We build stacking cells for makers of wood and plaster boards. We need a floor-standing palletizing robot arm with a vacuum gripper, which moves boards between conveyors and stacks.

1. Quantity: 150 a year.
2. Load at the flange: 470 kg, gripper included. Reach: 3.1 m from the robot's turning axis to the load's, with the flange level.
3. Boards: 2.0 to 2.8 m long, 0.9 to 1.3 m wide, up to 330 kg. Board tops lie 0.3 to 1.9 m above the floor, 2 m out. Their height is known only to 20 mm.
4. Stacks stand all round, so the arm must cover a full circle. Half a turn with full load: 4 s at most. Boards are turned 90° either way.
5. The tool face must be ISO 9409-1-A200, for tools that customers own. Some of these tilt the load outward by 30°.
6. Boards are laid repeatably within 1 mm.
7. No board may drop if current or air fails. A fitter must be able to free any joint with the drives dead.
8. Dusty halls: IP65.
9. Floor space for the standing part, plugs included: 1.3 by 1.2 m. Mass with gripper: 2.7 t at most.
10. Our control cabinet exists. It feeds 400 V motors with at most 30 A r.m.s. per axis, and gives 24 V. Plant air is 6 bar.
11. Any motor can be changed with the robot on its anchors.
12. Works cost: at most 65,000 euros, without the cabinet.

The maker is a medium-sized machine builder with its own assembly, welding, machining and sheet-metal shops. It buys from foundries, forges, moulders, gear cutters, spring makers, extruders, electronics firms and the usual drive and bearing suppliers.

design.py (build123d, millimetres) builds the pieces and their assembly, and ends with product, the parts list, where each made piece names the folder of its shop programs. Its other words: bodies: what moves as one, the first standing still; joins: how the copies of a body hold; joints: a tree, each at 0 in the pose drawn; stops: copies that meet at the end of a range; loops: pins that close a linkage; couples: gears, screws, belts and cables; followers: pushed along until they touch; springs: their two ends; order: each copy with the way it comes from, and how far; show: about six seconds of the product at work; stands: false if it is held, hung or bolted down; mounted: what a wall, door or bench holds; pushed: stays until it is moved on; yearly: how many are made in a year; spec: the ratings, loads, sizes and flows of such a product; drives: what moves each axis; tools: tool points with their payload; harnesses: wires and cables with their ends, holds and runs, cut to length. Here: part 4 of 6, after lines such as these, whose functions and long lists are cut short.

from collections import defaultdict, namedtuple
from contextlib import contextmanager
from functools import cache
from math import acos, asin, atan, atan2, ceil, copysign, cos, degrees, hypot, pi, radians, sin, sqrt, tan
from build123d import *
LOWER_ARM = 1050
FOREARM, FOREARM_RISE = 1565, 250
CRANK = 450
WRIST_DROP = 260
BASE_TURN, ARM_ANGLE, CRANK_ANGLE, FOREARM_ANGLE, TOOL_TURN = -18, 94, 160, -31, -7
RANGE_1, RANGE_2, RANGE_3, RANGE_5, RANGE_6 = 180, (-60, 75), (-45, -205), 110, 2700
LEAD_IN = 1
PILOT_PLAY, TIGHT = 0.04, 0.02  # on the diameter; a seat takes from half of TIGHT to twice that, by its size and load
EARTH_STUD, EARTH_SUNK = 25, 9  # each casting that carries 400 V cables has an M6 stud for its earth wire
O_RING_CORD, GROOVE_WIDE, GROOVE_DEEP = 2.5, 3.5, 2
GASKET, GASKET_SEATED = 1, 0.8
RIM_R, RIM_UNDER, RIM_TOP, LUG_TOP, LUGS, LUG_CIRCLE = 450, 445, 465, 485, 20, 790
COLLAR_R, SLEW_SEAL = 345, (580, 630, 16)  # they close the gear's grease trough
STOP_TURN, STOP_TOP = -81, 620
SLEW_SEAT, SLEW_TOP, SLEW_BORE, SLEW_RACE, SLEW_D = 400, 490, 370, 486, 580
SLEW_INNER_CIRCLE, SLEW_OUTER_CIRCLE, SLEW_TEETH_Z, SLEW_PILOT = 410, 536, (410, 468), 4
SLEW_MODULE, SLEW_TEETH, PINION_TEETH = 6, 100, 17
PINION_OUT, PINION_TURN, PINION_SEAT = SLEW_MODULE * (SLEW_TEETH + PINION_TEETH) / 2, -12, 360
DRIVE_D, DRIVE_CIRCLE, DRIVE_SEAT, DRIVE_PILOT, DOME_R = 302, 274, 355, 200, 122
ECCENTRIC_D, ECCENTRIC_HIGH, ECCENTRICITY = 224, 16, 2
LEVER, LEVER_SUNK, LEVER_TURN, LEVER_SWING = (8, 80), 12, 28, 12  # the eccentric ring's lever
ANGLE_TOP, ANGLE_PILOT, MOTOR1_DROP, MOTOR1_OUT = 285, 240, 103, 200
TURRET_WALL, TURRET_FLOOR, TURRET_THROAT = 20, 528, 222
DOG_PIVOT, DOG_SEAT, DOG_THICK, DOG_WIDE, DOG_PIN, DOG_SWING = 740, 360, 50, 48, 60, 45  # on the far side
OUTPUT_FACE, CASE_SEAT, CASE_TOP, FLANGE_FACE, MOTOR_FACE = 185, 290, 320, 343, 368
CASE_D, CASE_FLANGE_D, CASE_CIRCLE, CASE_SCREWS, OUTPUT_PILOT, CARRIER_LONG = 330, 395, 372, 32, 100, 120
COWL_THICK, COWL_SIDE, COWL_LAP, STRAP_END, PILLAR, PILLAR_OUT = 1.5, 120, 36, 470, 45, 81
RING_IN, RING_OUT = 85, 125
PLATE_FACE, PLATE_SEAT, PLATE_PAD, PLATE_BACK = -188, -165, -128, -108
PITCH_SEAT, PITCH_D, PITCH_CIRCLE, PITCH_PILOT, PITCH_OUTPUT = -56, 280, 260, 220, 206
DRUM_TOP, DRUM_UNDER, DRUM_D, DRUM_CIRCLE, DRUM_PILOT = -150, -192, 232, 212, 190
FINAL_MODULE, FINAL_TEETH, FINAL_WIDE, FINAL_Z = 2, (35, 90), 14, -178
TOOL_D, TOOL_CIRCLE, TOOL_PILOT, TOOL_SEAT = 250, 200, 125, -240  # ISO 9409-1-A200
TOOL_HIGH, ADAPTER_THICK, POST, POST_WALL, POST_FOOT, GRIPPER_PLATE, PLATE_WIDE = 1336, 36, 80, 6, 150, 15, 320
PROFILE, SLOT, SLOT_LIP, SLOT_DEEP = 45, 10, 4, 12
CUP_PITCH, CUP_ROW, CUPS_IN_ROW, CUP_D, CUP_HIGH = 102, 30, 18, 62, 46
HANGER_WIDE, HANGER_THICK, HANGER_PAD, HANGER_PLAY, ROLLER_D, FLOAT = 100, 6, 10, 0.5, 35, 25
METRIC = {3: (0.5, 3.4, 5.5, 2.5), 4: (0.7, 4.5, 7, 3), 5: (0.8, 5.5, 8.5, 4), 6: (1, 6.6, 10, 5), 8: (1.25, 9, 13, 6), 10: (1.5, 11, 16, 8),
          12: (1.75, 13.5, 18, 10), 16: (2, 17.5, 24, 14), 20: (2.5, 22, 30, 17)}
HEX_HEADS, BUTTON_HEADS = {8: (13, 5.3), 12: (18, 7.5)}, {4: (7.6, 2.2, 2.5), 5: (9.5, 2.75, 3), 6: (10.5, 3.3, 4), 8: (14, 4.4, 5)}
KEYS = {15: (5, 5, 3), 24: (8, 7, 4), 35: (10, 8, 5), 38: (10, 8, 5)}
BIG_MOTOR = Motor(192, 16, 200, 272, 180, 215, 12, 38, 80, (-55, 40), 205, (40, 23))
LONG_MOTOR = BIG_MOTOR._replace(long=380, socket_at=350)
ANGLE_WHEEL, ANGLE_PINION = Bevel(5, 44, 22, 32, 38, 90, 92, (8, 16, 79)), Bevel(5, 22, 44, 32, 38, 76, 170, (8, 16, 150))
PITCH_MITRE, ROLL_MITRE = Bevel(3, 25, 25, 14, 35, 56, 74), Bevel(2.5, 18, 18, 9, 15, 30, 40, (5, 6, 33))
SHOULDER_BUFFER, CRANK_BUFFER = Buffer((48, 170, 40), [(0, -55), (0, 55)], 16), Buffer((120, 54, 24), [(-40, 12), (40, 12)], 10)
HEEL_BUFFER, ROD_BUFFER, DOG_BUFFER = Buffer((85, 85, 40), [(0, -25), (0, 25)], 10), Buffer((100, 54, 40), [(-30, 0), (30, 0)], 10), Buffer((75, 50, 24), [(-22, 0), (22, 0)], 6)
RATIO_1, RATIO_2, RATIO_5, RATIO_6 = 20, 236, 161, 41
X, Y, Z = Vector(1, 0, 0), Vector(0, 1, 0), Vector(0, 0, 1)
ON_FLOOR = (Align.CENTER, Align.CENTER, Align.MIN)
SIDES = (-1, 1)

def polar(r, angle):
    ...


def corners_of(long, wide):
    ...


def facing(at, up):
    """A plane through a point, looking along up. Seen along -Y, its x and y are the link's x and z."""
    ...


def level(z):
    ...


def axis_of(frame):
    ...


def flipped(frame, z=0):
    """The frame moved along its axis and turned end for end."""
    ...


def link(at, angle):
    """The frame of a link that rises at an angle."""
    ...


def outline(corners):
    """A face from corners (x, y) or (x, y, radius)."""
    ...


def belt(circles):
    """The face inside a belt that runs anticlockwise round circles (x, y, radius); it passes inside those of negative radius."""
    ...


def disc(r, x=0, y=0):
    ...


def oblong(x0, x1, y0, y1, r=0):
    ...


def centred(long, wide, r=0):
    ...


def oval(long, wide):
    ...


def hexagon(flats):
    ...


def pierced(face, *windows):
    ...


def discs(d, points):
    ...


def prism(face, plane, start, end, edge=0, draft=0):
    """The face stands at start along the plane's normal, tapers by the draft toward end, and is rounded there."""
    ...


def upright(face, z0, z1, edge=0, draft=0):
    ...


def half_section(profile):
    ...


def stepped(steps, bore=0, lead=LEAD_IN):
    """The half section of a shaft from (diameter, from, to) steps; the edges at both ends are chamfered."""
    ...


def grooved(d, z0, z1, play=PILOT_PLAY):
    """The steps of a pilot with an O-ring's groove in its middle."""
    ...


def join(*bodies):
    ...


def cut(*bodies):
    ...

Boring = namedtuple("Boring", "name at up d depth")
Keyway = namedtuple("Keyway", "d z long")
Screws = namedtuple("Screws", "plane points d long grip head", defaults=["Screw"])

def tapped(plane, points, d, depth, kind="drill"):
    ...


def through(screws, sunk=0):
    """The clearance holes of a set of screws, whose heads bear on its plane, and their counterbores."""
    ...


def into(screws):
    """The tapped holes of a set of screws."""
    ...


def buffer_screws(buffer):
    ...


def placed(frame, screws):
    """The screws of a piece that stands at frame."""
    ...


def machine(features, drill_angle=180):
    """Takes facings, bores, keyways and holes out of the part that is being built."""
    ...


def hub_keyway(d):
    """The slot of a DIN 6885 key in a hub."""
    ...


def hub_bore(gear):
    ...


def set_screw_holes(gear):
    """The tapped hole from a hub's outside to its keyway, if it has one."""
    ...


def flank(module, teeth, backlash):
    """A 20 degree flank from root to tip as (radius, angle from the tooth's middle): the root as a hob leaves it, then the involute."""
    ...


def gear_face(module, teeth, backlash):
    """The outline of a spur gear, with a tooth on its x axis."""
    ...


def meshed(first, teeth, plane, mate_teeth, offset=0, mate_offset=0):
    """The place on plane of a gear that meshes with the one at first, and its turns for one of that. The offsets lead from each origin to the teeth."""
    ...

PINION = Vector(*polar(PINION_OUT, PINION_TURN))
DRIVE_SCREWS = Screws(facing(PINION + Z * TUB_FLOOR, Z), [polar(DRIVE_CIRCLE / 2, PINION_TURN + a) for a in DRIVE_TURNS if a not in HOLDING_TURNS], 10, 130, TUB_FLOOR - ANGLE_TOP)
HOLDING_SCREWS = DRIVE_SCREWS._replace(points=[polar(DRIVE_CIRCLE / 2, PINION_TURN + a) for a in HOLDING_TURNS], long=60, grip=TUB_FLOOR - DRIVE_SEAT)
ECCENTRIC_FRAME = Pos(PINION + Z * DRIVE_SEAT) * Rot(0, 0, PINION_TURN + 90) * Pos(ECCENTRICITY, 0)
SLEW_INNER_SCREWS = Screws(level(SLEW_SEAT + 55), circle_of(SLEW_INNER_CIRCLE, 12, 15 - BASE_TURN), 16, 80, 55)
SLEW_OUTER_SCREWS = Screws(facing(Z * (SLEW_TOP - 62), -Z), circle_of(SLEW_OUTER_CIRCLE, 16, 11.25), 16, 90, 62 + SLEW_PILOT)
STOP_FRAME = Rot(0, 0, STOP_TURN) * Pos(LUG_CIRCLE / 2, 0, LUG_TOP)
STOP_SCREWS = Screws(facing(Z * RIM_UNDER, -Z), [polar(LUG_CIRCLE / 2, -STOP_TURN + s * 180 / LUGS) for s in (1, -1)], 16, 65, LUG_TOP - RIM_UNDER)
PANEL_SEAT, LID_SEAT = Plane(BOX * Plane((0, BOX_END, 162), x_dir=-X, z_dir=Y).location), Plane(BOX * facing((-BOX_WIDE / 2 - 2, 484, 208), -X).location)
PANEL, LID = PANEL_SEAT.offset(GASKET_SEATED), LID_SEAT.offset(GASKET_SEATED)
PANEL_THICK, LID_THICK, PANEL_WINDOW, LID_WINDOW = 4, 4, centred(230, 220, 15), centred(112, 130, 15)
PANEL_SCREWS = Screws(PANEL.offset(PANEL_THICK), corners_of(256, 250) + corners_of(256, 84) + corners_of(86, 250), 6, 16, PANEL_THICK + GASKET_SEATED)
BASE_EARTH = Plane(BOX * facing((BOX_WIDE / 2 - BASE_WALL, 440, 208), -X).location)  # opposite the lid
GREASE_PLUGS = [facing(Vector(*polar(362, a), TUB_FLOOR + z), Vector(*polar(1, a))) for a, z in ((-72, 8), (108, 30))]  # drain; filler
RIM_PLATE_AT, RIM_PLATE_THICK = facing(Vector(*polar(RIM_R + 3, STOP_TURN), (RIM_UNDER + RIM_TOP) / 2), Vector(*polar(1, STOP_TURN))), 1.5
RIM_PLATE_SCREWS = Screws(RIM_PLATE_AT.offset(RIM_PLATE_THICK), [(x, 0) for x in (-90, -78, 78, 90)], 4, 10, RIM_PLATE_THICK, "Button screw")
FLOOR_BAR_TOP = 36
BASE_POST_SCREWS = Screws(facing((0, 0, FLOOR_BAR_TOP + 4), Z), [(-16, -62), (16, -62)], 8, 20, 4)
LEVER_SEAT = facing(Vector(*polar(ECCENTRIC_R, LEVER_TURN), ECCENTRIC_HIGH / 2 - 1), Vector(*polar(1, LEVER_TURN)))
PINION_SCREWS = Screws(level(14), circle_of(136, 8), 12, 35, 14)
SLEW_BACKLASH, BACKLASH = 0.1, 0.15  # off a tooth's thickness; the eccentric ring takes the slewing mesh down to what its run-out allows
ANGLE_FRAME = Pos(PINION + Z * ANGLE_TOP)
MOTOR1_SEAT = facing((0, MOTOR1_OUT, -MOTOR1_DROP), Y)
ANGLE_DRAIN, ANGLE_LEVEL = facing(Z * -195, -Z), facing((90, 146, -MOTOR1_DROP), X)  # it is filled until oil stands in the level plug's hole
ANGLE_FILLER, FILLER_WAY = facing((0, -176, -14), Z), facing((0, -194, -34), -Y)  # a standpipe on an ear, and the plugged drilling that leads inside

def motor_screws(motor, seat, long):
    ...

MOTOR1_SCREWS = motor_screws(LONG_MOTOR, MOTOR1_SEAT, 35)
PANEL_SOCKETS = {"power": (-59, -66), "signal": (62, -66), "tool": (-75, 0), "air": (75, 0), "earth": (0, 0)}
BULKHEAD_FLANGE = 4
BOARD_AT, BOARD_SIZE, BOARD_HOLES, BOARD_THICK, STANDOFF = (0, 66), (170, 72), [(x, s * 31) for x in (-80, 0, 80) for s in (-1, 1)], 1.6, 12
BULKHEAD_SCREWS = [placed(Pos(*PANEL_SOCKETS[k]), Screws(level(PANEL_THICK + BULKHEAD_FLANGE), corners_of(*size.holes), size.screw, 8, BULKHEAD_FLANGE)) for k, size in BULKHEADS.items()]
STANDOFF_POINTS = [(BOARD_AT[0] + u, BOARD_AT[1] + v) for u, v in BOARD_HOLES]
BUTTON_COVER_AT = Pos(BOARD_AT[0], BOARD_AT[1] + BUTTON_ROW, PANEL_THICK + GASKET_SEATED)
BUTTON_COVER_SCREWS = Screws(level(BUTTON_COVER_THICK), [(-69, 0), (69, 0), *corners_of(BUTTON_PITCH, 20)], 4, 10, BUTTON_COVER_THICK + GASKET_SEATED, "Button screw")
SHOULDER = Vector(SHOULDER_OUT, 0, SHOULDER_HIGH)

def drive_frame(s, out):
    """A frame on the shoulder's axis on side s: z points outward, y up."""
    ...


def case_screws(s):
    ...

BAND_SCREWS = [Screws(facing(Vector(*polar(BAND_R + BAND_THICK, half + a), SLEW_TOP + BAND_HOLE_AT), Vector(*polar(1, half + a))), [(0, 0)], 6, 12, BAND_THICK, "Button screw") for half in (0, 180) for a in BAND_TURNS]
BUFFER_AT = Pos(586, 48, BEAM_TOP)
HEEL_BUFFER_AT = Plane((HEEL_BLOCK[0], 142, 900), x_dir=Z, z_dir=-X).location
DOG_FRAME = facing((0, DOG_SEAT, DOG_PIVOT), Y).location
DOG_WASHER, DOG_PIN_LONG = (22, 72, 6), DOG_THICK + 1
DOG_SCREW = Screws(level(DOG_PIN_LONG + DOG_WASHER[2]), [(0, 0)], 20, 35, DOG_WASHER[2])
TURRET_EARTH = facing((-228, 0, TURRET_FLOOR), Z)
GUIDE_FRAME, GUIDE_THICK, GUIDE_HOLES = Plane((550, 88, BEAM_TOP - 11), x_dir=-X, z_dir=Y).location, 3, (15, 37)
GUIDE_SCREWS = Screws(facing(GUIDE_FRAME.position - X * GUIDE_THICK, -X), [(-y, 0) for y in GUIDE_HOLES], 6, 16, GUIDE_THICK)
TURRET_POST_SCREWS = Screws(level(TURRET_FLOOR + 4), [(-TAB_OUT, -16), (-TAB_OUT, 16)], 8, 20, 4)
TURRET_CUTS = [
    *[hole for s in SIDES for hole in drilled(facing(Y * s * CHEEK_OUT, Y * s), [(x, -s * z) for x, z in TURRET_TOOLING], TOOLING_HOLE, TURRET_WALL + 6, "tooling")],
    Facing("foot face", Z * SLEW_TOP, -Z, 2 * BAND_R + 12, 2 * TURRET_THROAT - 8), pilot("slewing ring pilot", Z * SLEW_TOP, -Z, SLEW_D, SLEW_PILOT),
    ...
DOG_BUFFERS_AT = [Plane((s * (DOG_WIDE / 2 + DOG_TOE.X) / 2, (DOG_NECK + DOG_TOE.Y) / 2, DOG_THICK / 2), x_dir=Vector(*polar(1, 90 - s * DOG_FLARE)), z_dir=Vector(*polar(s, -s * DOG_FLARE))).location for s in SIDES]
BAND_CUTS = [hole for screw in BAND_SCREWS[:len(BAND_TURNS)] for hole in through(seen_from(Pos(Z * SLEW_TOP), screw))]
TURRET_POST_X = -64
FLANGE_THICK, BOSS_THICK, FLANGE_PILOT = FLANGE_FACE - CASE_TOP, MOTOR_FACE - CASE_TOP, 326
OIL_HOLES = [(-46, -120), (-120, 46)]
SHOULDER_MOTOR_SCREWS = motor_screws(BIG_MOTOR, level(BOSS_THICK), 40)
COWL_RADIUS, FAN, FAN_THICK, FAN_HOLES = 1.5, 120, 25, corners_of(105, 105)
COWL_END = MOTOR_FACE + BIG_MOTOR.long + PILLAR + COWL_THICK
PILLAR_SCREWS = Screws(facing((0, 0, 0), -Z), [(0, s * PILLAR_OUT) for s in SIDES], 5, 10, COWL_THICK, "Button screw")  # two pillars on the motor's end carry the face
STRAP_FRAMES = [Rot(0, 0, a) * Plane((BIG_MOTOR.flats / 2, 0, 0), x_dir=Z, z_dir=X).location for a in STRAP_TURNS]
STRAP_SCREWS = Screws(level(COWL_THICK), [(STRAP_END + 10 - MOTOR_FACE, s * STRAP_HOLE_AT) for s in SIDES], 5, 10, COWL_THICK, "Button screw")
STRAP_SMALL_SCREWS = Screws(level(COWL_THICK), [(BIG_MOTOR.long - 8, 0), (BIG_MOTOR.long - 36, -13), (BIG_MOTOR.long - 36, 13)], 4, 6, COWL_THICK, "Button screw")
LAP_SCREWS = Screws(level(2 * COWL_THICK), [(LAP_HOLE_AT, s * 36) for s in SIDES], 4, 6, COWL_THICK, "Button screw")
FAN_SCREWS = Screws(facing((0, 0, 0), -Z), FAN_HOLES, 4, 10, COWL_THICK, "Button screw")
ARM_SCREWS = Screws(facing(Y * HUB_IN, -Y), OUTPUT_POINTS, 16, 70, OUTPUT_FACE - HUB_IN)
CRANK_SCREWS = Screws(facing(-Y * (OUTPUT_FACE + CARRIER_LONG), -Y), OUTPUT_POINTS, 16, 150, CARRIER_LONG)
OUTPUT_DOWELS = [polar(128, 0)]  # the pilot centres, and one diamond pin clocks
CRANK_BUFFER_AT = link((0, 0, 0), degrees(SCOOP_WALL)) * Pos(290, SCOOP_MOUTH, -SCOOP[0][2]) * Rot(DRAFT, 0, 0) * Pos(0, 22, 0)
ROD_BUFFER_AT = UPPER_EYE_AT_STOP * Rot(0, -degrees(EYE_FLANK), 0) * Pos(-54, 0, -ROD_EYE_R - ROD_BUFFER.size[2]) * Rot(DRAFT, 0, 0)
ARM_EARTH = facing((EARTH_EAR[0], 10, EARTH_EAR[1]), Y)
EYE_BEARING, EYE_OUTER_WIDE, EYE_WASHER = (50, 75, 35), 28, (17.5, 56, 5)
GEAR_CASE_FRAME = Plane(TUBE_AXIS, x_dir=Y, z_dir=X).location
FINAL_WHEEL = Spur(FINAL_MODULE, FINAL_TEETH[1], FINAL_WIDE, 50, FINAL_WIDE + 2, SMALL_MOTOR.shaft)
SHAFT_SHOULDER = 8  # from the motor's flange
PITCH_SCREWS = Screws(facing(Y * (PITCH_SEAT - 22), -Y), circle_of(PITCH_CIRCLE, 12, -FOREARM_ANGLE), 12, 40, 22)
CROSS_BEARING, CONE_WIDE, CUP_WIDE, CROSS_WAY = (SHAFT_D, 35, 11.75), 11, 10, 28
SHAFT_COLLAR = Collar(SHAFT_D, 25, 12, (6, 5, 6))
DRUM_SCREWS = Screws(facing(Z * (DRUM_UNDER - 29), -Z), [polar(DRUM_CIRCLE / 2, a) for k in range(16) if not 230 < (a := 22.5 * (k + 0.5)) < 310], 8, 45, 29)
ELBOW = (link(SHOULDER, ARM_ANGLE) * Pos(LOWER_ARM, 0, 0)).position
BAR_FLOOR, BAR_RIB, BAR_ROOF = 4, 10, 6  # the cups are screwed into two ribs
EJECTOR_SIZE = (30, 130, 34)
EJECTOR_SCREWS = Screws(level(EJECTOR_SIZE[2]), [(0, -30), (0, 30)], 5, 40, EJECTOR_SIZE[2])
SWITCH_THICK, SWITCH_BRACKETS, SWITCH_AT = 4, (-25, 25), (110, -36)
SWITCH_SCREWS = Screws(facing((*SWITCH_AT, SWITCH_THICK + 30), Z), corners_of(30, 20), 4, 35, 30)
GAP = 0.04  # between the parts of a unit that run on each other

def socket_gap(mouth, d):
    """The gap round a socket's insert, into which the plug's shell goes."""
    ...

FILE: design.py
def set_screw(d, long):
    with BuildPart() as screw:
        revolve(half_section([(0, -long), (d / 2 - 0.6, -long), (d / 2, 0.6 - long), (d / 2, 0), (0, 0)]), Axis.Z)
        extrude(hexagon(d / 2), 0.4 * long, -Z, mode=Mode.SUBTRACT)
    return screw.part


def hex_bolt(d, long):
    flats, high = HEX_HEADS[d]
    with BuildPart() as bolt:
        extrude(hexagon(flats), high, Z)
        extrude(disc(d / 2), long, -Z)
    return bolt.part


def hex_nut(d, flats, high):
    with BuildPart() as nut:
        extrude(pierced(hexagon(flats), disc(d / 2)), high, Z)
    return nut.part


def lock_nut(d, outside, high):
    with BuildPart() as nut:
        revolve(half_section(stepped([(outside, 0, high)], d, 0.8)), Axis.Z)
        with PolarLocations(outside / 2, 4):
            Box(6, 8, 2 * high, mode=Mode.SUBTRACT)
    return nut.part


def sleeve(bore, outside, long):
    with BuildPart() as ring:
        revolve(half_section(stepped([(outside, 0, long)], bore, min(0.4, long / 5, (outside - bore) / 6))), Axis.Z)
    return ring.part


def stud(d, long):
    with BuildPart() as rod:
        extrude(disc(d / 2), long, -Z)
    return rod.part


def dowel(d, long):
    with BuildPart() as pin:
        revolve(half_section(stepped([(d, 0, long)], lead=d / 10)), Axis.Z)
    return pin.part


def diamond_pin(d, long):
    """A shank that is pressed in, and a head that is relieved along x, so that only two narrow lands bear."""
    shank, land = long / 2 - 1, d / 4.5
    tip = land / 2 + d / 2 * tan(radians(30))
    with BuildPart() as pin:
        revolve(half_section(stepped([(d + TIGHT, 0, shank), (d - PILOT_PLAY, shank, long)], lead=d / 10)), Axis.Z)
        for s in SIDES:
            extrude(level(shank) * outline([(s * land / 2, d / 2), (s * tip, 0), (s * land / 2, -d / 2), (s * d, -d / 2), (s * d, d / 2)]), long, Z, mode=Mode.SUBTRACT)
    return pin.part


def o_ring(bore, cord):
    with BuildPart() as ring:
        Torus((bore + cord) / 2, cord / 2)
    return ring.part


def lip_seal(bore, outside, wide):
    r, out = bore / 2, outside / 2 + TIGHT
    with BuildPart() as seal:
        revolve(half_section([(out, 0), (out, wide), (out - 2, wide), (out - 2, 2), (r + 3, 2), (r + 2, wide - 1), (r, wide - 2), (r + 1, 0)]), Axis.Z)
    return seal.part


def outer_lip_seal(bore, outside, wide):
    r, out = bore / 2, outside / 2 + 0.5  # the lip presses on its track
    with BuildPart() as seal:
        revolve(half_section([(r, wide), (r, 0), (r + 4, 0), (r + 4, wide - 4), (out - 8, wide - 4), (out - 3, wide - 12), (out, wide - 9), (out - 4, wide)]), Axis.Z)
    return seal.part


def shaft_collar():
    with BuildPart() as collar:
        revolve(half_section(stepped([(SHAFT_COLLAR.hub, 0, SHAFT_COLLAR.long)], SHAFT_COLLAR.bore + PILOT_PLAY)), Axis.Z)
        machine(set_screw_holes(SHAFT_COLLAR))
    return collar.part


def parallel_key(d, long):
    wide, high, _ = KEYS[d]
    with BuildPart() as key:
        extrude(oval(long - GAP, wide - GAP), high, Z)
    return key.part


def raceway(bore, outside, low, high, side):
    """The line between a bearing's rings, from low to high, with the row of balls or rollers as a ridge; side moves it clear of the other ring."""
    middle, ridge, third = (bore + outside) / 4 - (outside - bore) / 24 + side * GAP / 2, (outside - bore) / 12, (high - low) / 3 - side * GAP / 2
    return [(middle, low), (middle, low + third), (middle + ridge, low + third), (middle + ridge, high - third), (middle, high - third), (middle, high)]


def bearing_ring(bore, outside, wide, side):
    """side: -1 the inner ring, 1 the outer."""
    r, c = (outside if side > 0 else bore) / 2, min(1, wide / 20)
    with BuildPart() as ring:
        revolve(half_section([*raceway(bore, outside, 0, wide, side), (r - side * c, wide), (r, wide - c), (r, c), (r - side * c, 0)]), Axis.Z)
    return ring.part


def taper_ring(side):
    """A ring of the cross shaft's taper bearing, with the cone's back on z = 0; side: -1 the cone with its rollers, 1 the cup."""
    bore, outside, wide = CROSS_BEARING
    r, low, high = (outside / 2, wide - CUP_WIDE, wide) if side > 0 else (bore / 2, 0, CONE_WIDE)
    race = [(outside / 2 - 1.5 - z / 4 + side * GAP / 2, z) for z in (low, high)]
    with BuildPart() as ring:
        revolve(half_section([*race, (r - side * 0.6, high), (r, high - 0.6), (r, low + 0.6), (r - side * 0.6, low)]), Axis.Z)
    return ring.part


def spherical_ring(side):
    """A ring of the spherical plain bearing; side: -1 the inner, 1 the outer."""
    bore, outside, wide = EYE_BEARING
    with BuildPart() as ring:
        with Locations((0, 0, wide / 2)):
            if side > 0:
                Cylinder(outside / 2, EYE_OUTER_WIDE)
                Sphere(33 + GAP, mode=Mode.SUBTRACT)
            else:
                Sphere(33)
                Cylinder(outside / 2, wide, mode=Mode.INTERSECT)
                Cylinder(bore / 2, wide, mode=Mode.SUBTRACT)
    return ring.part


SLEW_INNER_TOP = SLEW_TOP - 10
SLEW_INNER_HOLES = through(SLEW_INNER_SCREWS, sunk=SLEW_INNER_TOP - SLEW_INNER_SCREWS.plane.origin.Z)
SLEW_OUTER_HOLES = through(SLEW_OUTER_SCREWS, sunk=SLEW_OUTER_SCREWS.plane.origin.Z - SLEW_TEETH_Z[0])


def slewing_race(side):
    return raceway(SLEW_RACE - 100, SLEW_RACE + 76, SLEW_TEETH_Z[0], SLEW_INNER_TOP, side)


def slewing_inner_ring():
    race = slewing_race(-1)
    with BuildPart() as ring:
        revolve(half_section([(SLEW_BORE / 2, SLEW_SEAT), (race[0][0], SLEW_SEAT), *race[1:], (SLEW_BORE / 2, SLEW_INNER_TOP)]), Axis.Z)
        machine(SLEW_INNER_HOLES)
    return ring.part


def slewing_outer_ring():
    race, top = slewing_race(1), SLEW_TOP + SLEW_PILOT
    with BuildPart() as ring:
        revolve(half_section([*race[:-1], (race[0][0], top), (SLEW_D / 2 - GAP, top), (SLEW_D / 2 - GAP, SLEW_TEETH_Z[0])]), Axis.Z)
        join(upright(pierced(gear_face(SLEW_MODULE, SLEW_TEETH, SLEW_BACKLASH), disc(SLEW_D / 2 - 5)), *SLEW_TEETH_Z))
        machine(SLEW_OUTER_HOLES)
    return ring.part


def bevel_gear(gear):
    """A straight bevel gear with its apex at the origin, its back toward +z and a tooth over its keyway."""
    m, cone = gear.module, atan2(gear.teeth, gear.mate)
    along, out = Vector(sin(cone), 0, cos(cone)), Vector(cos(cone), 0, -sin(cone))
    length, virtual = m * hypot(gear.teeth, gear.mate) / 2, gear.teeth / cos(cone)
    toe, pitch, bore = 1 - gear.face / length, m * virtual / 2, hub_bore(gear) / 2
    tip, rim = along * length + out * m, along * length - out * 2.2 * m
    side = [(r, pi / virtual - a) for r, a in flank(m, virtual, BACKLASH + m / 25)]
    side = [side[0], *side[2::2], (side[-1][0] + m / 2, side[-1][1] + 0.3 / virtual)]
    gap = [along * length + out * (r * cos(a) - pitch) + Y * r * sin(a) for r, a in side + [(r, -a) for r, a in side[::-1]]]
    with BuildPart() as wheel:
        revolve(half_section([(tip.X, tip.Z), (rim.X, rim.Z), (gear.hub / 2, rim.Z), (gear.hub / 2, gear.back), (bore + 0.5, gear.back), (bore, gear.back - 0.5),
                              (bore, rim.Z * toe), (rim.X * toe, rim.Z * toe), (tip.X * toe, tip.Z * toe)]), Axis.Z)
        space = Solid.make_loft([Wire.make_polygon([p * scale for p in gap]) for scale in (toe - 0.04, 1.04)], ruled=True)
        cut(*[Rot(0, 0, 360 * (k + 0.5) / gear.teeth) * space for k in range(gear.teeth)], upright(hub_keyway(gear.bore), 0, gear.back + 1))
        if gear.screw:
            machine(set_screw_holes(gear))
    return wheel.part


def unit_part(steps, inside=(), features=()):
    """A part of a bought unit from (diameter, from, to) steps, with running room for the steps inside it."""
    with BuildPart() as part:
        add([upright(disc(d / 2), z0, z1) for d, z0, z1 in steps])
        for d, z0, z1 in inside:
            add(upright(disc(d / 2 + GAP), z0 - GAP, z1 + GAP), mode=Mode.SUBTRACT)
        if features:
            machine(features)
    return part.part


# Reducers, along z toward the output (the shoulder's: toward the motor). Their gearing isn't drawn
Reducer = namedtuple("Reducer", "case output input room")
AXIS1_REDUCER = Reducer([*grooved(ANGLE_PILOT, -8, 0), (DRIVE_D, 0, DRIVE_SEAT - ANGLE_TOP), (DRIVE_PILOT - PILOT_PLAY, DRIVE_SEAT - ANGLE_TOP, DRIVE_SEAT - ANGLE_TOP + ECCENTRIC_HIGH - 1)],
                        [(170, 14, PINION_SEAT - ANGLE_TOP), (186, 34, 50)], [(ANGLE_WHEEL.bore, 50 - MOTOR1_DROP, 40), (52, ANGLE_WHEEL.back - MOTOR1_DROP, 0), (60, 0, 10)],
                        [(172, PINION_SEAT - ANGLE_TOP - 1, 90)])
SHOULDER_REDUCER = Reducer([(CASE_D - PILOT_PLAY, 200, CASE_SEAT), (CASE_FLANGE_D, CASE_SEAT, CASE_TOP), *grooved(FLANGE_PILOT, CASE_TOP, CASE_TOP + 6)],
                           [(OUTPUT_PILOT - PILOT_PLAY, OUTPUT_FACE - 6, OUTPUT_FACE), (290, OUTPUT_FACE, OUTPUT_FACE + CARRIER_LONG), (306, 240, 265)],
                           [(60, 230, 335), (76, 255, 270)], [(280, OUTPUT_FACE + CARRIER_LONG, 330)])
PITCH_REDUCER = Reducer([*grooved(PITCH_PILOT, -PITCH_SEAT - 8, -PITCH_SEAT), (PITCH_D, -PITCH_SEAT, PITCH_SCREWS.grip - PITCH_SEAT), (216, PITCH_SCREWS.grip - PITCH_SEAT, 142)],
                        [(180, 92, 142), (196, 110, 126), (PITCH_OUTPUT - PILOT_PLAY, 142, -PLATE_SEAT)], [(PITCH_MITRE.bore, 42, 125), (50, PITCH_MITRE.back, 88)], [(60, 40, PITCH_MITRE.back + 1)])
ROLL_REDUCER = Reducer([*grooved(DRUM_PILOT, -DRUM_UNDER - 8, -DRUM_UNDER), (DRUM_D, -DRUM_UNDER, DRUM_SCREWS.grip - DRUM_UNDER), (188, DRUM_SCREWS.grip - DRUM_UNDER, -TOOL_SEAT - 10)],
                       [(170 - PILOT_PLAY, 200, -TOOL_SEAT), (180, 206, 216)], [(FINAL_WHEEL.bore, -FINAL_Z - FINAL_WHEEL.long, 222), (36, 188, 196)], [])
AXIS1_KEYWAY, PITCH_KEYWAY, ROLL_KEYWAY = Keyway(ANGLE_WHEEL.bore, 71 - MOTOR1_DROP, 36), Keyway(PITCH_MITRE.bore, 58, 28), Keyway(FINAL_WHEEL.bore, -FINAL_Z - 8, 14)


def reducer_case(reducer, holes=()):
    return unit_part(reducer.case, reducer.output + reducer.input + reducer.room, holes)


def reducer_output(reducer, holes):
    return unit_part(reducer.output, reducer.input, holes)


def reducer_input(reducer, keyway):
    return unit_part(reducer.input, (), [keyway])


def shoulder_reducer_input():
    with BuildPart() as coupling:
        add(unit_part(SHOULDER_REDUCER.input))
        mouth, bottom = SHOULDER_REDUCER.input[0][2], MOTOR_FACE - BIG_MOTOR.shaft_long - 2
        machine([Boring("slide fit for the motor's shaft", Z * mouth, Z, BIG_MOTOR.shaft + 0.03, mouth - bottom)])
        cut(upright(hub_keyway(BIG_MOTOR.shaft), bottom, MOTOR_FACE))
    return coupling.part


# A servomotor's origin is the middle of its flange's face; its body lies toward +z, and its two sockets on its +y side.
SPIGOT_LONG, SOCKET_LONG = 7, 13


def motor_insides(motor):
    """The steps of rotor, stator, brake and encoder."""
    d, long = motor.flats, motor.long
    return ([(motor.shaft, -motor.shaft_long, long - 12), (motor.shaft + 7, -SHAFT_SHOULDER, 0.12 * long), (0.54 * d, 0.12 * long, 0.66 * long)], [(0.84 * d, 0.12 * long + GAP, 0.66 * long - GAP)],
            [(0.66 * d, 0.7 * long, 0.84 * long)], [(0.4 * d, 0.87 * long, long - 6)])


def motor_keyway(motor):
    return Keyway(motor.shaft, *motor.key)


def motor_spigot(motor):
    return grooved(motor.spigot, -SPIGOT_LONG, 0)


def motor_sockets(motor):
    """The mouths of the power and the signal socket."""
    return [Plane((s * 0.17 * motor.flats, motor.flats / 2 + ceil(d / 2) + 8, motor.socket_at - ceil(d / 2) - 1 - SOCKET_LONG), x_dir=X, z_dir=-Z) for s, d in zip(SIDES, motor.sockets)]


def motor_housing(motor, holes=()):
    half, notch = motor.flats / 2, polar(motor.circle / 2, 45)[0] - METRIC[motor.screw][2] / 2 - 2.5
    rotor, *fixed = motor_insides(motor)
    with BuildPart() as housing:
        extrude(centred(motor.flange, motor.flange, 12), motor.thick, Z)
        extrude(level(motor.thick) * centred(motor.flats, motor.flats, 6).cut(*[Rot(0, 0, a) * oblong(notch, 2 * half, notch, 2 * half, 7) for a in range(0, 360, 90)]), motor.long - motor.thick, Z)
        add([upright(disc(d / 2), z0, z1) for d, z0, z1 in motor_spigot(motor)])
        for mouth, d in zip(motor_sockets(motor), motor.sockets):
            (x, y, _), r = mouth.origin, ceil(d / 2) + 1
            add([upright(oblong(x - r, x + r, half, y + r), motor.socket_at - r, motor.socket_at + r), prism(disc(d / 2), mouth, -SOCKET_LONG, 0)])
            cut(socket_gap(mouth, d - 4))
        cut(*[upright(disc(d / 2 + GAP), z0 - GAP, z1 + GAP) for d, z0, z1 in rotor], *[upright(disc(d / 2), z0, z1) for (d, z0, z1), in fixed])
        machine([*through(motor_screws(motor, Plane.XY, 0)), *holes])
    return housing.part


def motor_rotor(motor):
    with BuildPart() as rotor:
        add(unit_part(motor_insides(motor)[0], (), [motor_keyway(motor)]))
        chamfer(rotor.faces().sort_by(Axis.Z)[0].edges(), LEAD_IN)
    return rotor.part


def motor_fitting(motor, which):
    """which: 1 the stator, 2 the brake, 3 the encoder."""
    parts = motor_insides(motor)
    return unit_part(parts[which], parts[0])


FAN_TAPS = into(FAN_SCREWS._replace(plane=facing(-Z * COWL_THICK, -Z)))
FAN_SOCKET = facing((64, 64, FAN_THICK - 7), Vector(1, 1, 0).normalized())  # the end of the fan's short moulded lead, at a corner


def fan():
    with BuildPart() as frame:
        extrude(pierced(centred(FAN, FAN, 6), disc(FAN / 2 - 2)), FAN_THICK, Z)
        with Locations((0, 0, 0.5)):
            Cylinder(24, FAN_THICK - 0.5, align=ON_FLOOR)
        add([Rot(0, 0, a) * upright(oblong(20, FAN / 2 - 1, -2, 2), FAN_THICK - 4, FAN_THICK) for a in range(45, 360, 90)])
        add([Rot(0, 0, 360 * k / 7) * Pos(38, 0, FAN_THICK / 2 - 2) * Rot(35, 0, 0) * upright(centred(34, 30, 6), -0.8, 0.8) for k in range(7)])
        add(prism(disc(4), FAN_SOCKET, -14, 0))
        cut(prism(disc(3), FAN_SOCKET, -7, 0))
        machine(FAN_TAPS)
    return frame.part


PILLAR_STUD, PILLAR_HOLE = 8, tapped(level(PILLAR), [(0, 0)], 5, 11)


def pillar():
    with BuildPart() as spacer:
        extrude(hexagon(8), PILLAR, Z)
        extrude(disc(2.5), PILLAR_STUD, -Z)
        machine(PILLAR_HOLE)
    return spacer.part


def block_buffer(buffer):
    long, wide, high = buffer.size
    with BuildPart() as block:
        extrude(centred(long, wide, 4), high, Z)
        machine(through(buffer_screws(buffer), sunk=high - buffer.grip))
    return block.part


def standpipe():
    with BuildPart() as pipe:
        extrude(hexagon(24), 74, Z)
        extrude(level(74) * disc(8), 4, Z)
        extrude(disc(5), 10, -Z)
        extrude(level(-10) * disc(3), 80, Z, mode=Mode.SUBTRACT)
    return pipe.part


def screw_plug():
    with BuildPart() as plug:
        revolve(half_section([(0, -10), (5, -10), (5, 0), (8, 0), (8, 3), (0, 3)]), Axis.Z)
        extrude(level(3) * hexagon(5), 5, -Z, mode=Mode.SUBTRACT)
    return plug.part


BULKHEAD_HIGH, BULKHEAD_BACK = 28, 14


def bulkhead(size):
    wide = size.flange[1]
    with BuildPart() as housing:
        extrude(pierced(centred(*size.flange, 4), *discs(METRIC[size.screw][1], corners_of(*size.holes))), BULKHEAD_FLANGE, Z)
        extrude(centred(93, wide, 4), BULKHEAD_HIGH, Z)
        extrude(centred(size.window[0] - 4, size.window[1] - 4, 3), BULKHEAD_BACK, -Z)
        extrude(level(BULKHEAD_HIGH) * centred(87, wide - 6, 3), 12, -Z, mode=Mode.SUBTRACT)
    return housing.part


PANEL_FITTING = (20, -18, 22)  # thread, and where the two mouths lie


def panel_fitting(air):
    """A socket or hose fitting that an M20 x 1.5 nut holds in a sheet."""
    d, back, front = PANEL_FITTING
    with BuildPart() as fitting:
        extrude(hexagon(24), 6, Z)
        extrude(level(back) * disc(d / 2), front - back, Z)
        cut(*[upright(disc(4), back, front)] if air else [socket_gap(mouth, 16) for mouth in (level(front), facing(Z * back, -Z))])
    return fitting.part


NUT_LONG = 20


def slot_nut():
    side = [(SLOT / 2 - 0.2, -1), (SLOT / 2 - 0.2, -SLOT_LIP), (8, -SLOT_LIP), (8, -8.5), (6.5, -10)]
    with BuildPart() as nut:
        extrude(Plane.YZ * outline(side + [(-y, z) for y, z in side[::-1]]), NUT_LONG / 2, both=True)
        Cylinder(4, 30, mode=Mode.SUBTRACT)
    return nut.part


CORNER_LEG, CORNER_THICK = 42, 7
CORNER_SCREWS = [Screws(facing((PROFILE / 2, 0, CORNER_THICK), Z), [(0, 0)], 8, 18, CORNER_THICK), Screws(facing((CORNER_THICK, 0, PROFILE / 2), X), [(0, 0)], 8, 18, CORNER_THICK)]


def corner_bracket():
    with BuildPart() as bracket:
        extrude(Plane.XZ * outline([(0, 0), (CORNER_LEG, 0), (CORNER_LEG, CORNER_THICK), (CORNER_THICK, CORNER_LEG), (0, CORNER_LEG)]), CORNER_LEG / 2, both=True)
        extrude(Plane.XZ * oblong(CORNER_THICK, 50, CORNER_THICK, 50, 2), CORNER_LEG / 2 - 3.5, both=True, mode=Mode.SUBTRACT)
        machine([hole for screws in CORNER_SCREWS for hole in through(screws)])
    return bracket.part


MOUNT_HIGH, MOUNT_SCREW = 10, Screws(level(5), [(-22, 0)], 8, 16, 5, "Button screw")


def tie_mount():
    with BuildPart() as mount:
        extrude(oblong(-31, 8, -8, 8, 3), MOUNT_SCREW.grip, Z)
        extrude(centred(16, 16, 3), MOUNT_HIGH, Z)
        cut(upright(centred(7, 20), 3, MOUNT_HIGH - 3))
        machine(through(MOUNT_SCREW))
    return mount.part


ROLLER_WIDE = 11


def track_roller():
    r = ROLLER_D / 2
    with BuildPart() as roller:
        revolve(half_section([(0, -11), (4, -11), (4, 0), (9, 0), (9, 0.6), (r, 0.6), (r, ROLLER_WIDE), (r - 2.5, ROLLER_WIDE), (r - 2.5, ROLLER_WIDE - 1), (10, ROLLER_WIDE - 1), (10, ROLLER_WIDE + 1.6), (0, ROLLER_WIDE + 1.6)]), Axis.Z)
        extrude(level(ROLLER_WIDE + 1.6) * hexagon(HEX_HEADS[8][0]), HEX_HEADS[8][1], Z)
    return roller.part

def suction_cup():
    r = CUP_D / 2
    with BuildPart() as cup:
        revolve(half_section([(2.5, -BAR_RIB), (5, -BAR_RIB), (5, 0), (9, 0), (9, 7), (7, 7), (7, 10), (12, 11), (r + 2, 27, 2), (18, 35), (r, CUP_HIGH - 1), (r, CUP_HIGH), (r - 2, CUP_HIGH),
                              (14, 35), (r - 5, 26.5), (11, 14), (2.5, 14)]), Axis.Z)
    return cup.part


EJECTOR_INLET, EJECTOR_SEAL = facing((0, -EJECTOR_SIZE[1] / 2 - 14, EJECTOR_SIZE[2] / 2), -Y), 16
EJECTOR_SOCKET = facing((0, 52, EJECTOR_SIZE[2] + 11), Z)


def ejector():
    wide, long, high = EJECTOR_SIZE
    with BuildPart() as body:
        extrude(centred(wide, long, 3), high, Z)
        add([prism(disc(7.5), EJECTOR_INLET, -14, 0), prism(disc(12), EJECTOR_INLET, -long - 50, -long - 14), prism(disc(7), EJECTOR_SOCKET, -12, 0)])
        cut(socket_gap(EJECTOR_SOCKET, 11), prism(disc(4), EJECTOR_INLET, -16, 0), upright(disc(6), 0, high / 2), upright(pierced(disc(EJECTOR_SEAL / 2 + GROOVE_WIDE), disc(EJECTOR_SEAL / 2)), 0, GROOVE_DEEP))
        machine(through(EJECTOR_SCREWS))
    return body.part


BOX_SIZE = (156, 80, 65)
BOX_SCREWS = Screws(level(5), [(s * (BOX_SIZE[0] / 2 + 18), 0) for s in SIDES], 8, 16, 5)
BOX_SOCKETS = [facing((s * (BOX_SIZE[0] / 2 + 10), y, z), X * s) for s, y, z in ((-1, 0, 38), (-1, -24, 38), (-1, 24, 38), (-1, -24, 14), (-1, 24, 14), (1, -24, 41))]
BOX_SOCKETS += [facing((x, BOX_SIZE[1] / 2 + 10, 24), Y) for x in (-52, -24, 4)]  # for the ejectors


def junction_box():
    long, wide, high = BOX_SIZE
    with BuildPart() as box:
        extrude(centred(long - 3, wide - 3, 6), high - 16, Z)
        extrude(level(high - 16) * centred(long, wide, 7), 16, Z)
        extrude(centred(long + 58, 22, 5), BOX_SCREWS.grip, Z)
        add([prism(disc(7), mouth, -12, 0) for mouth in BOX_SOCKETS])
        cut(upright(centred(long - 9, wide - 9, 4), 3, high - 3), *[socket_gap(mouth, 11) for mouth in BOX_SOCKETS])
        machine(through(BOX_SCREWS))
    return box.part


VALVE_SIZE = (44, 70, 36)
VALVE_SCREWS = Screws(level(5), [(s * (VALVE_SIZE[0] / 2 + 9), 0) for s in SIDES], 8, 16, 5)
VALVE_PORTS = [facing((x, -VALVE_SIZE[1] / 2 - 12, z), -Y) for x, z in ((-11, 10), (11, 10), (0, 27))] + [facing((0, VALVE_SIZE[1] / 2 + 12, 18), Y)]
VALVE_SOCKET = facing((0, 12, VALVE_SIZE[2] + 10), Z)


def valve_block():
    wide, long, high = VALVE_SIZE
    with BuildPart() as block:
        extrude(centred(wide, long, 2), high, Z)
        extrude(centred(wide + 36, 20, 4), VALVE_SCREWS.grip, Z)
        add([prism(disc(7.5), mouth, -13, 0) for mouth in (*VALVE_PORTS, VALVE_SOCKET)])
        cut(socket_gap(VALVE_SOCKET, 11), *[prism(disc(4), mouth, -10, 0) for mouth in VALVE_PORTS])
        machine(through(VALVE_SCREWS))
    return block.part


SWITCH_SOCKET = facing((SWITCH_AT[0] + 46, SWITCH_AT[1], SWITCH_THICK + 15), X)


def limit_switch():
    x, y = SWITCH_AT
    with BuildPart() as switch:
        extrude(level(SWITCH_THICK) * oblong(x - 30, x + 36, y - 20, y + 20, 3), SWITCH_SCREWS.grip, Z)
        extrude(level(SWITCH_THICK + 3) * oblong(x - 52, x - 30, y - 12, y + 12, 2), 24, Z)
        extrude(level(SWITCH_THICK + 27) * belt([(x - 41, y, 7), (x - 71, y - 72, 4)]), 3, Z)
        extrude(level(SWITCH_THICK + 19) * disc(9.5, x - 71, y - 72), 8, Z)
        add(prism(disc(7), SWITCH_SOCKET, -11, 0))
        cut(socket_gap(SWITCH_SOCKET, 11))
        machine(through(SWITCH_SCREWS))
    return switch.part


SENSOR_BACK = 30


def proximity_sensor():
    with BuildPart() as sensor:
        extrude(level(-24) * disc(4), SENSOR_BACK + 24, Z)
        cut(upright(disc(3), SENSOR_BACK - 7, SENSOR_BACK))
    return sensor.part


# ---------------------------------------------------------------- assembly: where each copy goes, on which body, and when

PLACES, BODIES, STEPS, JOINS, JOINTS, COUPLES, LOOPS, SPRINGS, STOPS = defaultdict(list), {"base": []}, [[]], [], {}, [], [], [], []


def fit(body, name, *places):
    """Notes copies of a piece on a body, and gives their names."""
    copies = [f"{name}-{len(PLACES[name]) + k + 1}" for k in range(len(places))]
    PLACES[name] += places
    BODIES.setdefault(body, []).extend(copies)
    return copies


def step(copies, way=None, travel=0, **words):
    STEPS[-1].append({"put": copies, **({"from": way, "travel": travel} if travel else {}), **words})
    return copies


def put(body, name, place, way=None, travel=0, **joins):
    """One copy in a step of its own. A keyword such as press names the copy that it is joined to."""
    copy, = step(fit(body, name, place), way, travel)
    JOINS.extend([copy, other, kind] for kind, other in joins.items())
    return copy


@contextmanager
def aside(name, way=None, travel=0, **words):
    """What is put inside is built on the bench, and then brought in as one."""
    STEPS.append([])
    yield
    STEPS[0].append({"group": name, "steps": STEPS.pop()})
    step([f"@{name}"], way, travel, **words)


def spots(plane, points):
    return [plane.location * Pos(x, y) for x, y in points]


def screw(body, frame, *sets, sideways=None):
    """sideways(x, y): where something stands over a screw."""
    for screws in sets:
        plane, points, d, long, _, head = placed(frame, screws)
        copies = fit(body, f"{head} M{d}x{long}", *spots(plane, points))
        if sideways:
            for copy, point in zip(copies, points):
                step([copy], path=[plane.z_dir * (long + 1), *[plane.from_local_coords(move) - plane.origin for move in sideways(*point)]])
        else:
            step(copies, plane.z_dir, long + 5)


def pins(body, name, plane, points, sunk, piece):
    """Dowels, pressed so deep into a piece."""
    JOINS.extend([copy, piece, "press"] for copy in step(fit(body, name, *spots(plane.offset(-sunk), points)), plane.z_dir, sunk + 5))


def locate(body, size, plane, points, sunk, piece):
    """A pilot on the plane's axis, or a dowel at the first of two points, sets the place. A diamond pin clocks, with its relief toward them."""
    *first, last = points
    if first:
        pins(body, f"Dowel {size}", plane, first, sunk, piece)
    way = Vector(last) - Vector(first[0] if first else (0, 0))
    put(body, f"Diamond pin {size}", plane.location * Pos(*last, -sunk) * Rot(0, 0, degrees(atan2(way.Y, way.X))), plane.z_dir, sunk + 5, press=piece)


def key(body, shaft, keyway):
    wide, high, deep = KEYS[keyway.d]
    seat = shaft * Plane((keyway.d / 2 - deep, 0, keyway.z), x_dir=Z, z_dir=X).location
    put(body, f"Key {wide}x{high}x{keyway.long}", seat, axis_of(seat), high)


def lock(body, frame, gear):
    """The set screw that bears on a gear's key."""
    (d, long, z), (_, high, deep) = gear.screw, KEYS[gear.bore]
    seat = frame * facing((gear.bore / 2 + high - deep + long, 0, z), X).location
    put(body, f"Set screw M{d}x{long}", seat, axis_of(seat), (gear.hub - gear.bore) / 2)


def seal(body, frame, steps):
    """The O-ring in the groove among a piece's steps."""
    d, z0, _ = next(s for s in steps if abs(s[2] - s[1] - GROOVE_WIDE) < 1e-6)
    step(fit(body, f"O-ring {d}x{O_RING_CORD}", frame * Pos(0, 0, z0 + GROOVE_WIDE / 2)), in_place="opened")


def plugs(body, frame, *seats):
    for seat in seats:
        put(body, "Oil plug", frame * seat.location, axis_of(frame * seat.location), 15)


def buffer_on(body, name, buffer, seat):
    copy = put(body, name, seat, axis_of(seat), 20)
    screw(body, seat, buffer_screws(buffer))
    return copy


def earth_stud(body, seat):
    """Gives the nut on which the wire's lug lies."""
    put(body, f"Stud M6x{EARTH_STUD}", seat.offset(EARTH_STUD - EARTH_SUNK).location, seat.z_dir, 15)
    return [put(body, name, seat.offset(z).location, seat.z_dir, 20) for name, z in EARTH_STACK][1]


def bearing(name, place, inner_body, outer_body, way, travel):
    return step(fit(inner_body, f"{name} inner ring", place) + fit(outer_body, f"{name} outer ring", place), way, travel)


def press(*pairs):
    JOINS.extend([a, b, "press"] for a, b in pairs)


def hinge(name, on, at, axis, moves=None, **words):
    JOINTS[name] = {"name": name, "type": "hinge", "on": on, "moves": moves or name, "at": at, "axis": axis, **words}


def spindle(name, on, frame):
    hinge(name, on, frame.position, axis_of(frame))


Gear = namedtuple("Gear", "joint copy frame")


def couple(follower, driver, ratio, **words):
    """ratio: turns of the follower for one of the driver, each about its own frame's z."""
    for gear in (follower, driver):
        ratio *= round(axis_of(gear.frame).dot(JOINTS[gear.joint]["axis"]))
    COUPLES.append({"follows": follower.joint, "drive": driver.joint, "ratio": ratio, "between": [follower.copy, driver.copy], **words})


def reducer(name, unit, bodies, places):
    """A reducer with its O-ring. Gives the names of case, output and input."""
    parts = step([fit(body, f"{name} {part}", place)[0] for part, body, place in zip(("case", "output", "input"), bodies, places)])
    seal(bodies[0], places[0], unit.case)
    return parts


def servomotor(size, motor, body, frame, rotor_body, rotor_frame, spacer=None):
    """A motor with its O-ring, its gear's spacer and its key. Gives the names of stator and rotor."""
    _, stator, _, _, rotor = step([fit(body, f"{size} motor {part}", frame)[0] for part in ("housing", "stator", "brake", "encoder")] + fit(rotor_body, f"{size} motor rotor", rotor_frame))
    seal(body, frame, motor_spigot(motor))
    if spacer:
        put(rotor_body, spacer, flipped(rotor_frame, -SHAFT_SHOULDER), -axis_of(rotor_frame), motor.shaft_long)
    key(rotor_body, rotor_frame, motor_keyway(motor))
    spindle(rotor_body, body, rotor_frame)
    return [stator, rotor]


BASE = Rot(0, 0, BASE_TURN)
ARM, CRANK_FRAME, FORE = link(SHOULDER, ARM_ANGLE), link(SHOULDER, CRANK_ANGLE), link(ELBOW, FOREARM_ANGLE)
ROD = link((CRANK_FRAME * Pos(CRANK, 0, 0)).position, ARM_ANGLE)
WRIST = FORE * Pos(FOREARM, 0, FOREARM_RISE)
TILT = Pos(WRIST.position)
TOOL = flipped(TILT * Rot(0, 0, TOOL_TURN), -WRIST_DROP)
GRIPPER = flipped(TOOL, TOOL_HIGH)
GEAR_CASE = FORE * GEAR_CASE_FRAME
FORWARD = axis_of(GEAR_CASE)
MOTORS, MOTOR_FRAMES, EARTHS = {}, {}, {}

# Axis 1 has its zero where the dog hangs opposite the stop block.
AXIS1_ZERO = BASE_TURN + STOP_TURN + 90
hinge("axis 1", "base", Z * SLEW_TOP, Z, "turret", range=[AXIS1_ZERO - RANGE_1, AXIS1_ZERO + RANGE_1])
hinge("stop dog", "turret", DOG_FRAME.position, Y, range=[-DOG_SWING, DOG_SWING])
# Axes 2 and 3 are listed with their whole ranges; the controller also keeps the crank within SPAN of the lower arm, and buffers stand just beyond
hinge("axis 2", "turret", SHOULDER, Y, "lower arm", range=[end + ARM_ANGLE - 90 for end in RANGE_2])
hinge("axis 3", "turret", SHOULDER, Y, "crank", range=[FOREARM_ANGLE - 90 - end for end in RANGE_3], after={"axis 2": 28})
hinge("elbow", "lower arm", ELBOW, Y, "forearm")
hinge("rod pin", "crank", ROD.position, Y, "rod")
# The neck's buffers end axis 5, so the flange can be kept down until the forearm points 20 degrees above level.
hinge("axis 5", "forearm", WRIST.position, Y, "wrist", range=[s * RANGE_5 - 90 - FOREARM_ANGLE for s in SIDES])
# The ranges of axes 5 and 6 are the bare wrist's; with this gripper, its hose and its cable, the cell keeps the flange down and within half a turn
hinge("axis 6", "wrist", TOOL.position, Z, "tool", range=[-RANGE_6, RANGE_6])
LOOPS.append({"between": ["rod", "forearm"], "at": (ROD * Pos(LOWER_ARM, 0, 0)).position, "axis": Y})

ANGLE = BASE * ANGLE_FRAME
SLEW_PINION, SLEW_RATIO = meshed(Location(), SLEW_TEETH, Plane(BASE * Pos(PINION + Z * PINION_SEAT)), PINION_TEETH)
PANEL_FRAME = BASE * PANEL.location
BOARD = flipped(PANEL_FRAME * Pos(*BOARD_AT), -STANDOFF) * Rot(0, 0, 180)

# An earth stud: a toothed washer bites through the paint under the first nut, and the second nut holds the lug.
LOCK_WASHER, EARTH_NUT, EARTH_LUG = (6.4, 11, 0.7), 5.2, 2
EARTH_FACE = LOCK_WASHER[2] + EARTH_NUT
EARTH_STACK = [("Earth lock washer", 0), ("Nut M6", LOCK_WASHER[2]), ("Earth lock washer", EARTH_FACE + EARTH_LUG), ("Nut M6", EARTH_FACE + EARTH_LUG + LOCK_WASHER[2])]


def build_base():
    put("base", "Base", BASE)
    wheel_frame = ANGLE * Pos(0, 0, -MOTOR1_DROP)
    pinion_frame, angle_ratio = meshed(wheel_frame, ANGLE_WHEEL.teeth, Plane(wheel_frame * facing((0, 0, 0), Y).location), ANGLE_PINION.teeth, 55, 110)
    spindle("slewing pinion", "base", SLEW_PINION)
    spindle("angle wheel", "base", wheel_frame)
    with aside("axis 1 drive", -Z, SLEW_TOP):
        _, output, shaft = reducer("Axis 1 reducer", AXIS1_REDUCER, ("base", "slewing pinion", "angle wheel"), (ANGLE, SLEW_PINION * Pos(0, 0, ANGLE_TOP - PINION_SEAT), ANGLE))
        ring = put("base", "Eccentric ring", BASE * ECCENTRIC_FRAME, Z, 20)
        pins("base", "Dowel 8x80", Plane(BASE * ECCENTRIC_FRAME * LEVER_SEAT.location), [(0, 0)], LEVER_SUNK, ring)
        pinion = put("slewing pinion", "Slewing pinion", SLEW_PINION, Z, 20)
        screw("slewing pinion", SLEW_PINION, PINION_SCREWS)
        key("angle wheel", ANGLE, AXIS1_KEYWAY)
        wheel = put("angle wheel", "Angle wheel", wheel_frame, -Z, 60, press=shaft)
        lock("angle wheel", wheel_frame, ANGLE_WHEEL)
    screw("base", BASE, HOLDING_SCREWS)
    with aside("angle housing", path=[-Z * 76, Plane(BASE).x_dir * 400]):
        put("base", "Angle housing", ANGLE)
        plugs("base", ANGLE, ANGLE_DRAIN, ANGLE_LEVEL, FILLER_WAY)
        put("base", "Filler pipe", ANGLE * ANGLE_FILLER.location, Z, 15)
    screw("base", BASE, DRIVE_SCREWS)
    plugs("base", BASE, *GREASE_PLUGS)
    put("base", "Rim plate", BASE * RIM_PLATE_AT.location, axis_of(BASE * RIM_PLATE_AT.location), 10)
    screw("base", BASE, RIM_PLATE_SCREWS)
    MOTOR_FRAMES[1] = frame = ANGLE * MOTOR1_SEAT.location * Rot(0, 0, 180)
    with aside("motor 1", axis_of(frame), 200):
        MOTORS[1] = servomotor("Long", LONG_MOTOR, "base", frame, "rotor 1", pinion_frame * Pos(0, 0, MOTOR1_OUT), "Pinion spacer")
        angle_pinion = put("rotor 1", "Angle pinion", pinion_frame, -axis_of(frame), 60, press=MOTORS[1][1])
        lock("rotor 1", pinion_frame, ANGLE_PINION)
    screw("base", ANGLE, MOTOR1_SCREWS)
    couple(Gear("slewing pinion", pinion, SLEW_PINION), Gear("axis 1", "Slewing outer ring-1", Location()), SLEW_RATIO)
    couple(Gear("angle wheel", shaft, ANGLE), Gear("slewing pinion", output, ANGLE), RATIO_1, unit=True)
    couple(Gear("rotor 1", angle_pinion, pinion_frame), Gear("angle wheel", wheel, wheel_frame), angle_ratio)

    put("base", "Base post", BASE * Pos(0, -34, FLOOR_BAR_TOP) * Rot(0, 0, 90), Z, SLEW_TOP)
    screw("base", BASE, BASE_POST_SCREWS)
    out = axis_of(PANEL_FRAME)
    put("base", "Panel gasket", BASE * PANEL_SEAT.location, out, 10)
    with aside("connector panel", out, 80):
        put("base", "Connector panel", PANEL_FRAME)
        for name, k in (("Power socket", "power"), ("Bulkhead socket", "signal")):
            put("base", name, PANEL_FRAME * Pos(*PANEL_SOCKETS[k], PANEL_THICK), out, 30)
        screw("base", PANEL_FRAME, *BULKHEAD_SCREWS)
        panel_fittings("base", Plane(PANEL_FRAME).offset(PANEL_THICK), PANEL_SOCKETS["tool"], PANEL_SOCKETS["air"])
        screw("base", PANEL_FRAME, Screws(level(PANEL_THICK), [PANEL_SOCKETS["earth"]], 6, 20, 0))
        for name, z in EARTH_STACK:
            put("base", name, flipped(PANEL_FRAME * Pos(*PANEL_SOCKETS["earth"]), -z), -out, 25)
        step(fit("base", "Spacer", *spots(Plane(PANEL_FRAME).offset(-STANDOFF), STANDOFF_POINTS)), -out, 10)
        screw("base", PANEL_FRAME, Screws(level(PANEL_THICK), STANDOFF_POINTS, 3, 8, PANEL_THICK))
        put("base", "Brake board", BOARD, -out, 30)
        screw("base", BOARD, Screws(level(BOARD_THICK), BOARD_HOLES, 3, 6, BOARD_THICK))
        put("base", "Button gasket", PANEL_FRAME * BUTTON_COVER_AT * Pos(0, 0, -GASKET_SEATED), out, 10)
        put("base", "Button cover", PANEL_FRAME * BUTTON_COVER_AT, out, 10)
        screw("base", PANEL_FRAME * BUTTON_COVER_AT, BUTTON_COVER_SCREWS)
    screw("base", BASE, PANEL_SCREWS)
    EARTHS["base"] = earth_stud("base", Plane(BASE * BASE_EARTH.location))


def panel_fittings(body, plane, socket, air):
    """A signal socket and an air fitting in a 4 mm sheet."""
    for name, point in (("Tool socket", socket), ("Air fitting", air)):
        place, = spots(plane, [point])
        put(body, name, place, plane.z_dir, 30)
        put(body, "Thin nut M20", flipped(place, -PANEL_THICK), -plane.z_dir, 25)


def build_turret():
    here = Location()
    with aside("turret", Z, 200):
        _, ring = step(fit("base", "Slewing inner ring", BASE) + fit("turret", "Slewing outer ring", here))
        put("turret", "Slewing seal", Pos(Z * (LUG_TOP - SLEW_SEAL[2])), Z, 30, glue=ring)
        turret = put("turret", "Turret", here, Z, 30)
        screw("turret", here, SLEW_OUTER_SCREWS)
    screw("base", BASE, SLEW_INNER_SCREWS)
    for half in (0, 180):
        put("turret", "Guard band", Rot(0, 0, half) * Pos(Z * SLEW_TOP), Vector(*polar(1, half + 90)), 340)
    screw("turret", here, *BAND_SCREWS)
    put("base", "Stop block", BASE * STOP_FRAME, Vector(*polar(1, STOP_TURN + BASE_TURN)), 120)
    screw("base", BASE, STOP_SCREWS)
    put("turret", "Turret post", Pos(TURRET_POST_X, 0, TURRET_FLOOR), Z, 400)
    screw("turret", here, TURRET_POST_SCREWS)
    EARTHS["turret"] = earth_stud("turret", TURRET_EARTH)
    buffer_on("turret", "Shoulder buffer", SHOULDER_BUFFER, BUFFER_AT)
    buffer_on("turret", "Heel buffer", HEEL_BUFFER, HEEL_BUFFER_AT)
    with aside("stop dog", Y, 70):
        dog = put("stop dog", "Stop dog", DOG_FRAME)
        for seat in DOG_BUFFERS_AT:
            buffer_on("stop dog", "Dog buffer", DOG_BUFFER, DOG_FRAME * seat)
    put("turret", "Dog washer", DOG_FRAME * Pos(0, 0, DOG_PIN_LONG), Y, 10)
    screw("turret", DOG_FRAME, DOG_SCREW)
    STOPS.extend({"joint": "stop dog", "at": s * DOG_SWING, "between": [dog, turret]} for s in SIDES)


# The far reducer drives the lower arm, the near one the crank.
OUTPUT_FRAMES = {1: facing((0, 0, 0), Y).location, -1: facing((0, 0, 0), -Y).location}


def build_shoulder():
    with aside("lower arm", Z, 600):
        arm = put("lower arm", "Lower arm", ARM)
        buffer_on("lower arm", "Crank buffer", CRANK_BUFFER, ARM * CRANK_BUFFER_AT)
        buffer_on("lower arm", "Rod buffer", ROD_BUFFER, ARM * ROD_BUFFER_AT)
        EARTHS["arm"] = earth_stud("lower arm", Plane(ARM * ARM_EARTH.location))
        inner, outer = bearing("Support bearing", ARM * facing(-Y * RING_OUT, Y).location, "crank", "lower arm", -Y, 40)
        crank = put("crank", "Crank", CRANK_FRAME, -Y, 40)
        press((outer, arm), (inner, crank))
        for s, body, frame, piece in ((1, "lower arm", ARM, arm), (-1, "crank", CRANK_FRAME, crank)):
            locate(body, "16x40", Plane(frame * OUTPUT_FRAMES[s]).offset(OUTPUT_FACE), OUTPUT_DOWELS, 22, piece)
    for s, axis, body, frame, screws in ((1, 2, "lower arm", ARM, ARM_SCREWS), (-1, 3, "crank", CRANK_FRAME, CRANK_SCREWS)):
        case, rotor, out = drive_frame(s, 0), f"rotor {axis}", Y * s
        _, output, shaft = step(fit("turret", "Shoulder reducer case", case) + fit(body, f"Axis {axis} reducer output", frame * OUTPUT_FRAMES[s]) + fit(rotor, "Shoulder reducer input", case), out, 200)
        screw(body, frame, screws)
        seal("turret", case, SHOULDER_REDUCER.case)
        flange = drive_frame(s, CASE_TOP)
        put("turret", "Motor flange", flange, out, 60)
        screw("turret", Location(), case_screws(s))
        step(fit("turret", "Oil plug", *spots(Plane(flange).offset(FLANGE_THICK + 2), OIL_HOLES)), out, 20)
        MOTOR_FRAMES[axis] = seat = drive_frame(s, MOTOR_FACE) * Rot(0, 0, 180)
        with aside(f"motor {axis}", out, 120):
            MOTORS[axis] = servomotor("Large", BIG_MOTOR, "turret", seat, rotor, drive_frame(s, MOTOR_FACE))
        screw("turret", flange, SHOULDER_MOTOR_SCREWS)
        cowl = flipped(case, COWL_END)
        straps = [seat * frame for frame in STRAP_FRAMES]
        for strap in straps:
            put("turret", "Cowl strap", strap, axis_of(strap), 10)
            screw("turret", strap, STRAP_SCREWS, STRAP_SMALL_SCREWS)
        step(fit("turret", "Pillar", *spots(Plane(seat).offset(BIG_MOTOR.long), PILLAR_SCREWS.points)), out, 15)
        with aside(f"cowl {axis}", out, COWL_LAP + 10):
            put("turret", "Fan cowl", cowl)
            put("turret", "Fan", cowl * Pos(0, 0, COWL_THICK) * Rot(0, 0, 45 - 45 * s), -out, COWL_LAP + 10)  # its lead points down and back on both sides
            screw("turret", cowl, FAN_SCREWS)
        for strap in straps:
            screw("turret", strap, LAP_SCREWS)
        screw("turret", cowl, PILLAR_SCREWS)
        couple(Gear(rotor, shaft, case), Gear(f"axis {axis}", output, case), RATIO_2, unit=True)
    put("turret", "Cable guide", GUIDE_FRAME, -X, 700)
    screw("turret", Location(), GUIDE_SCREWS)
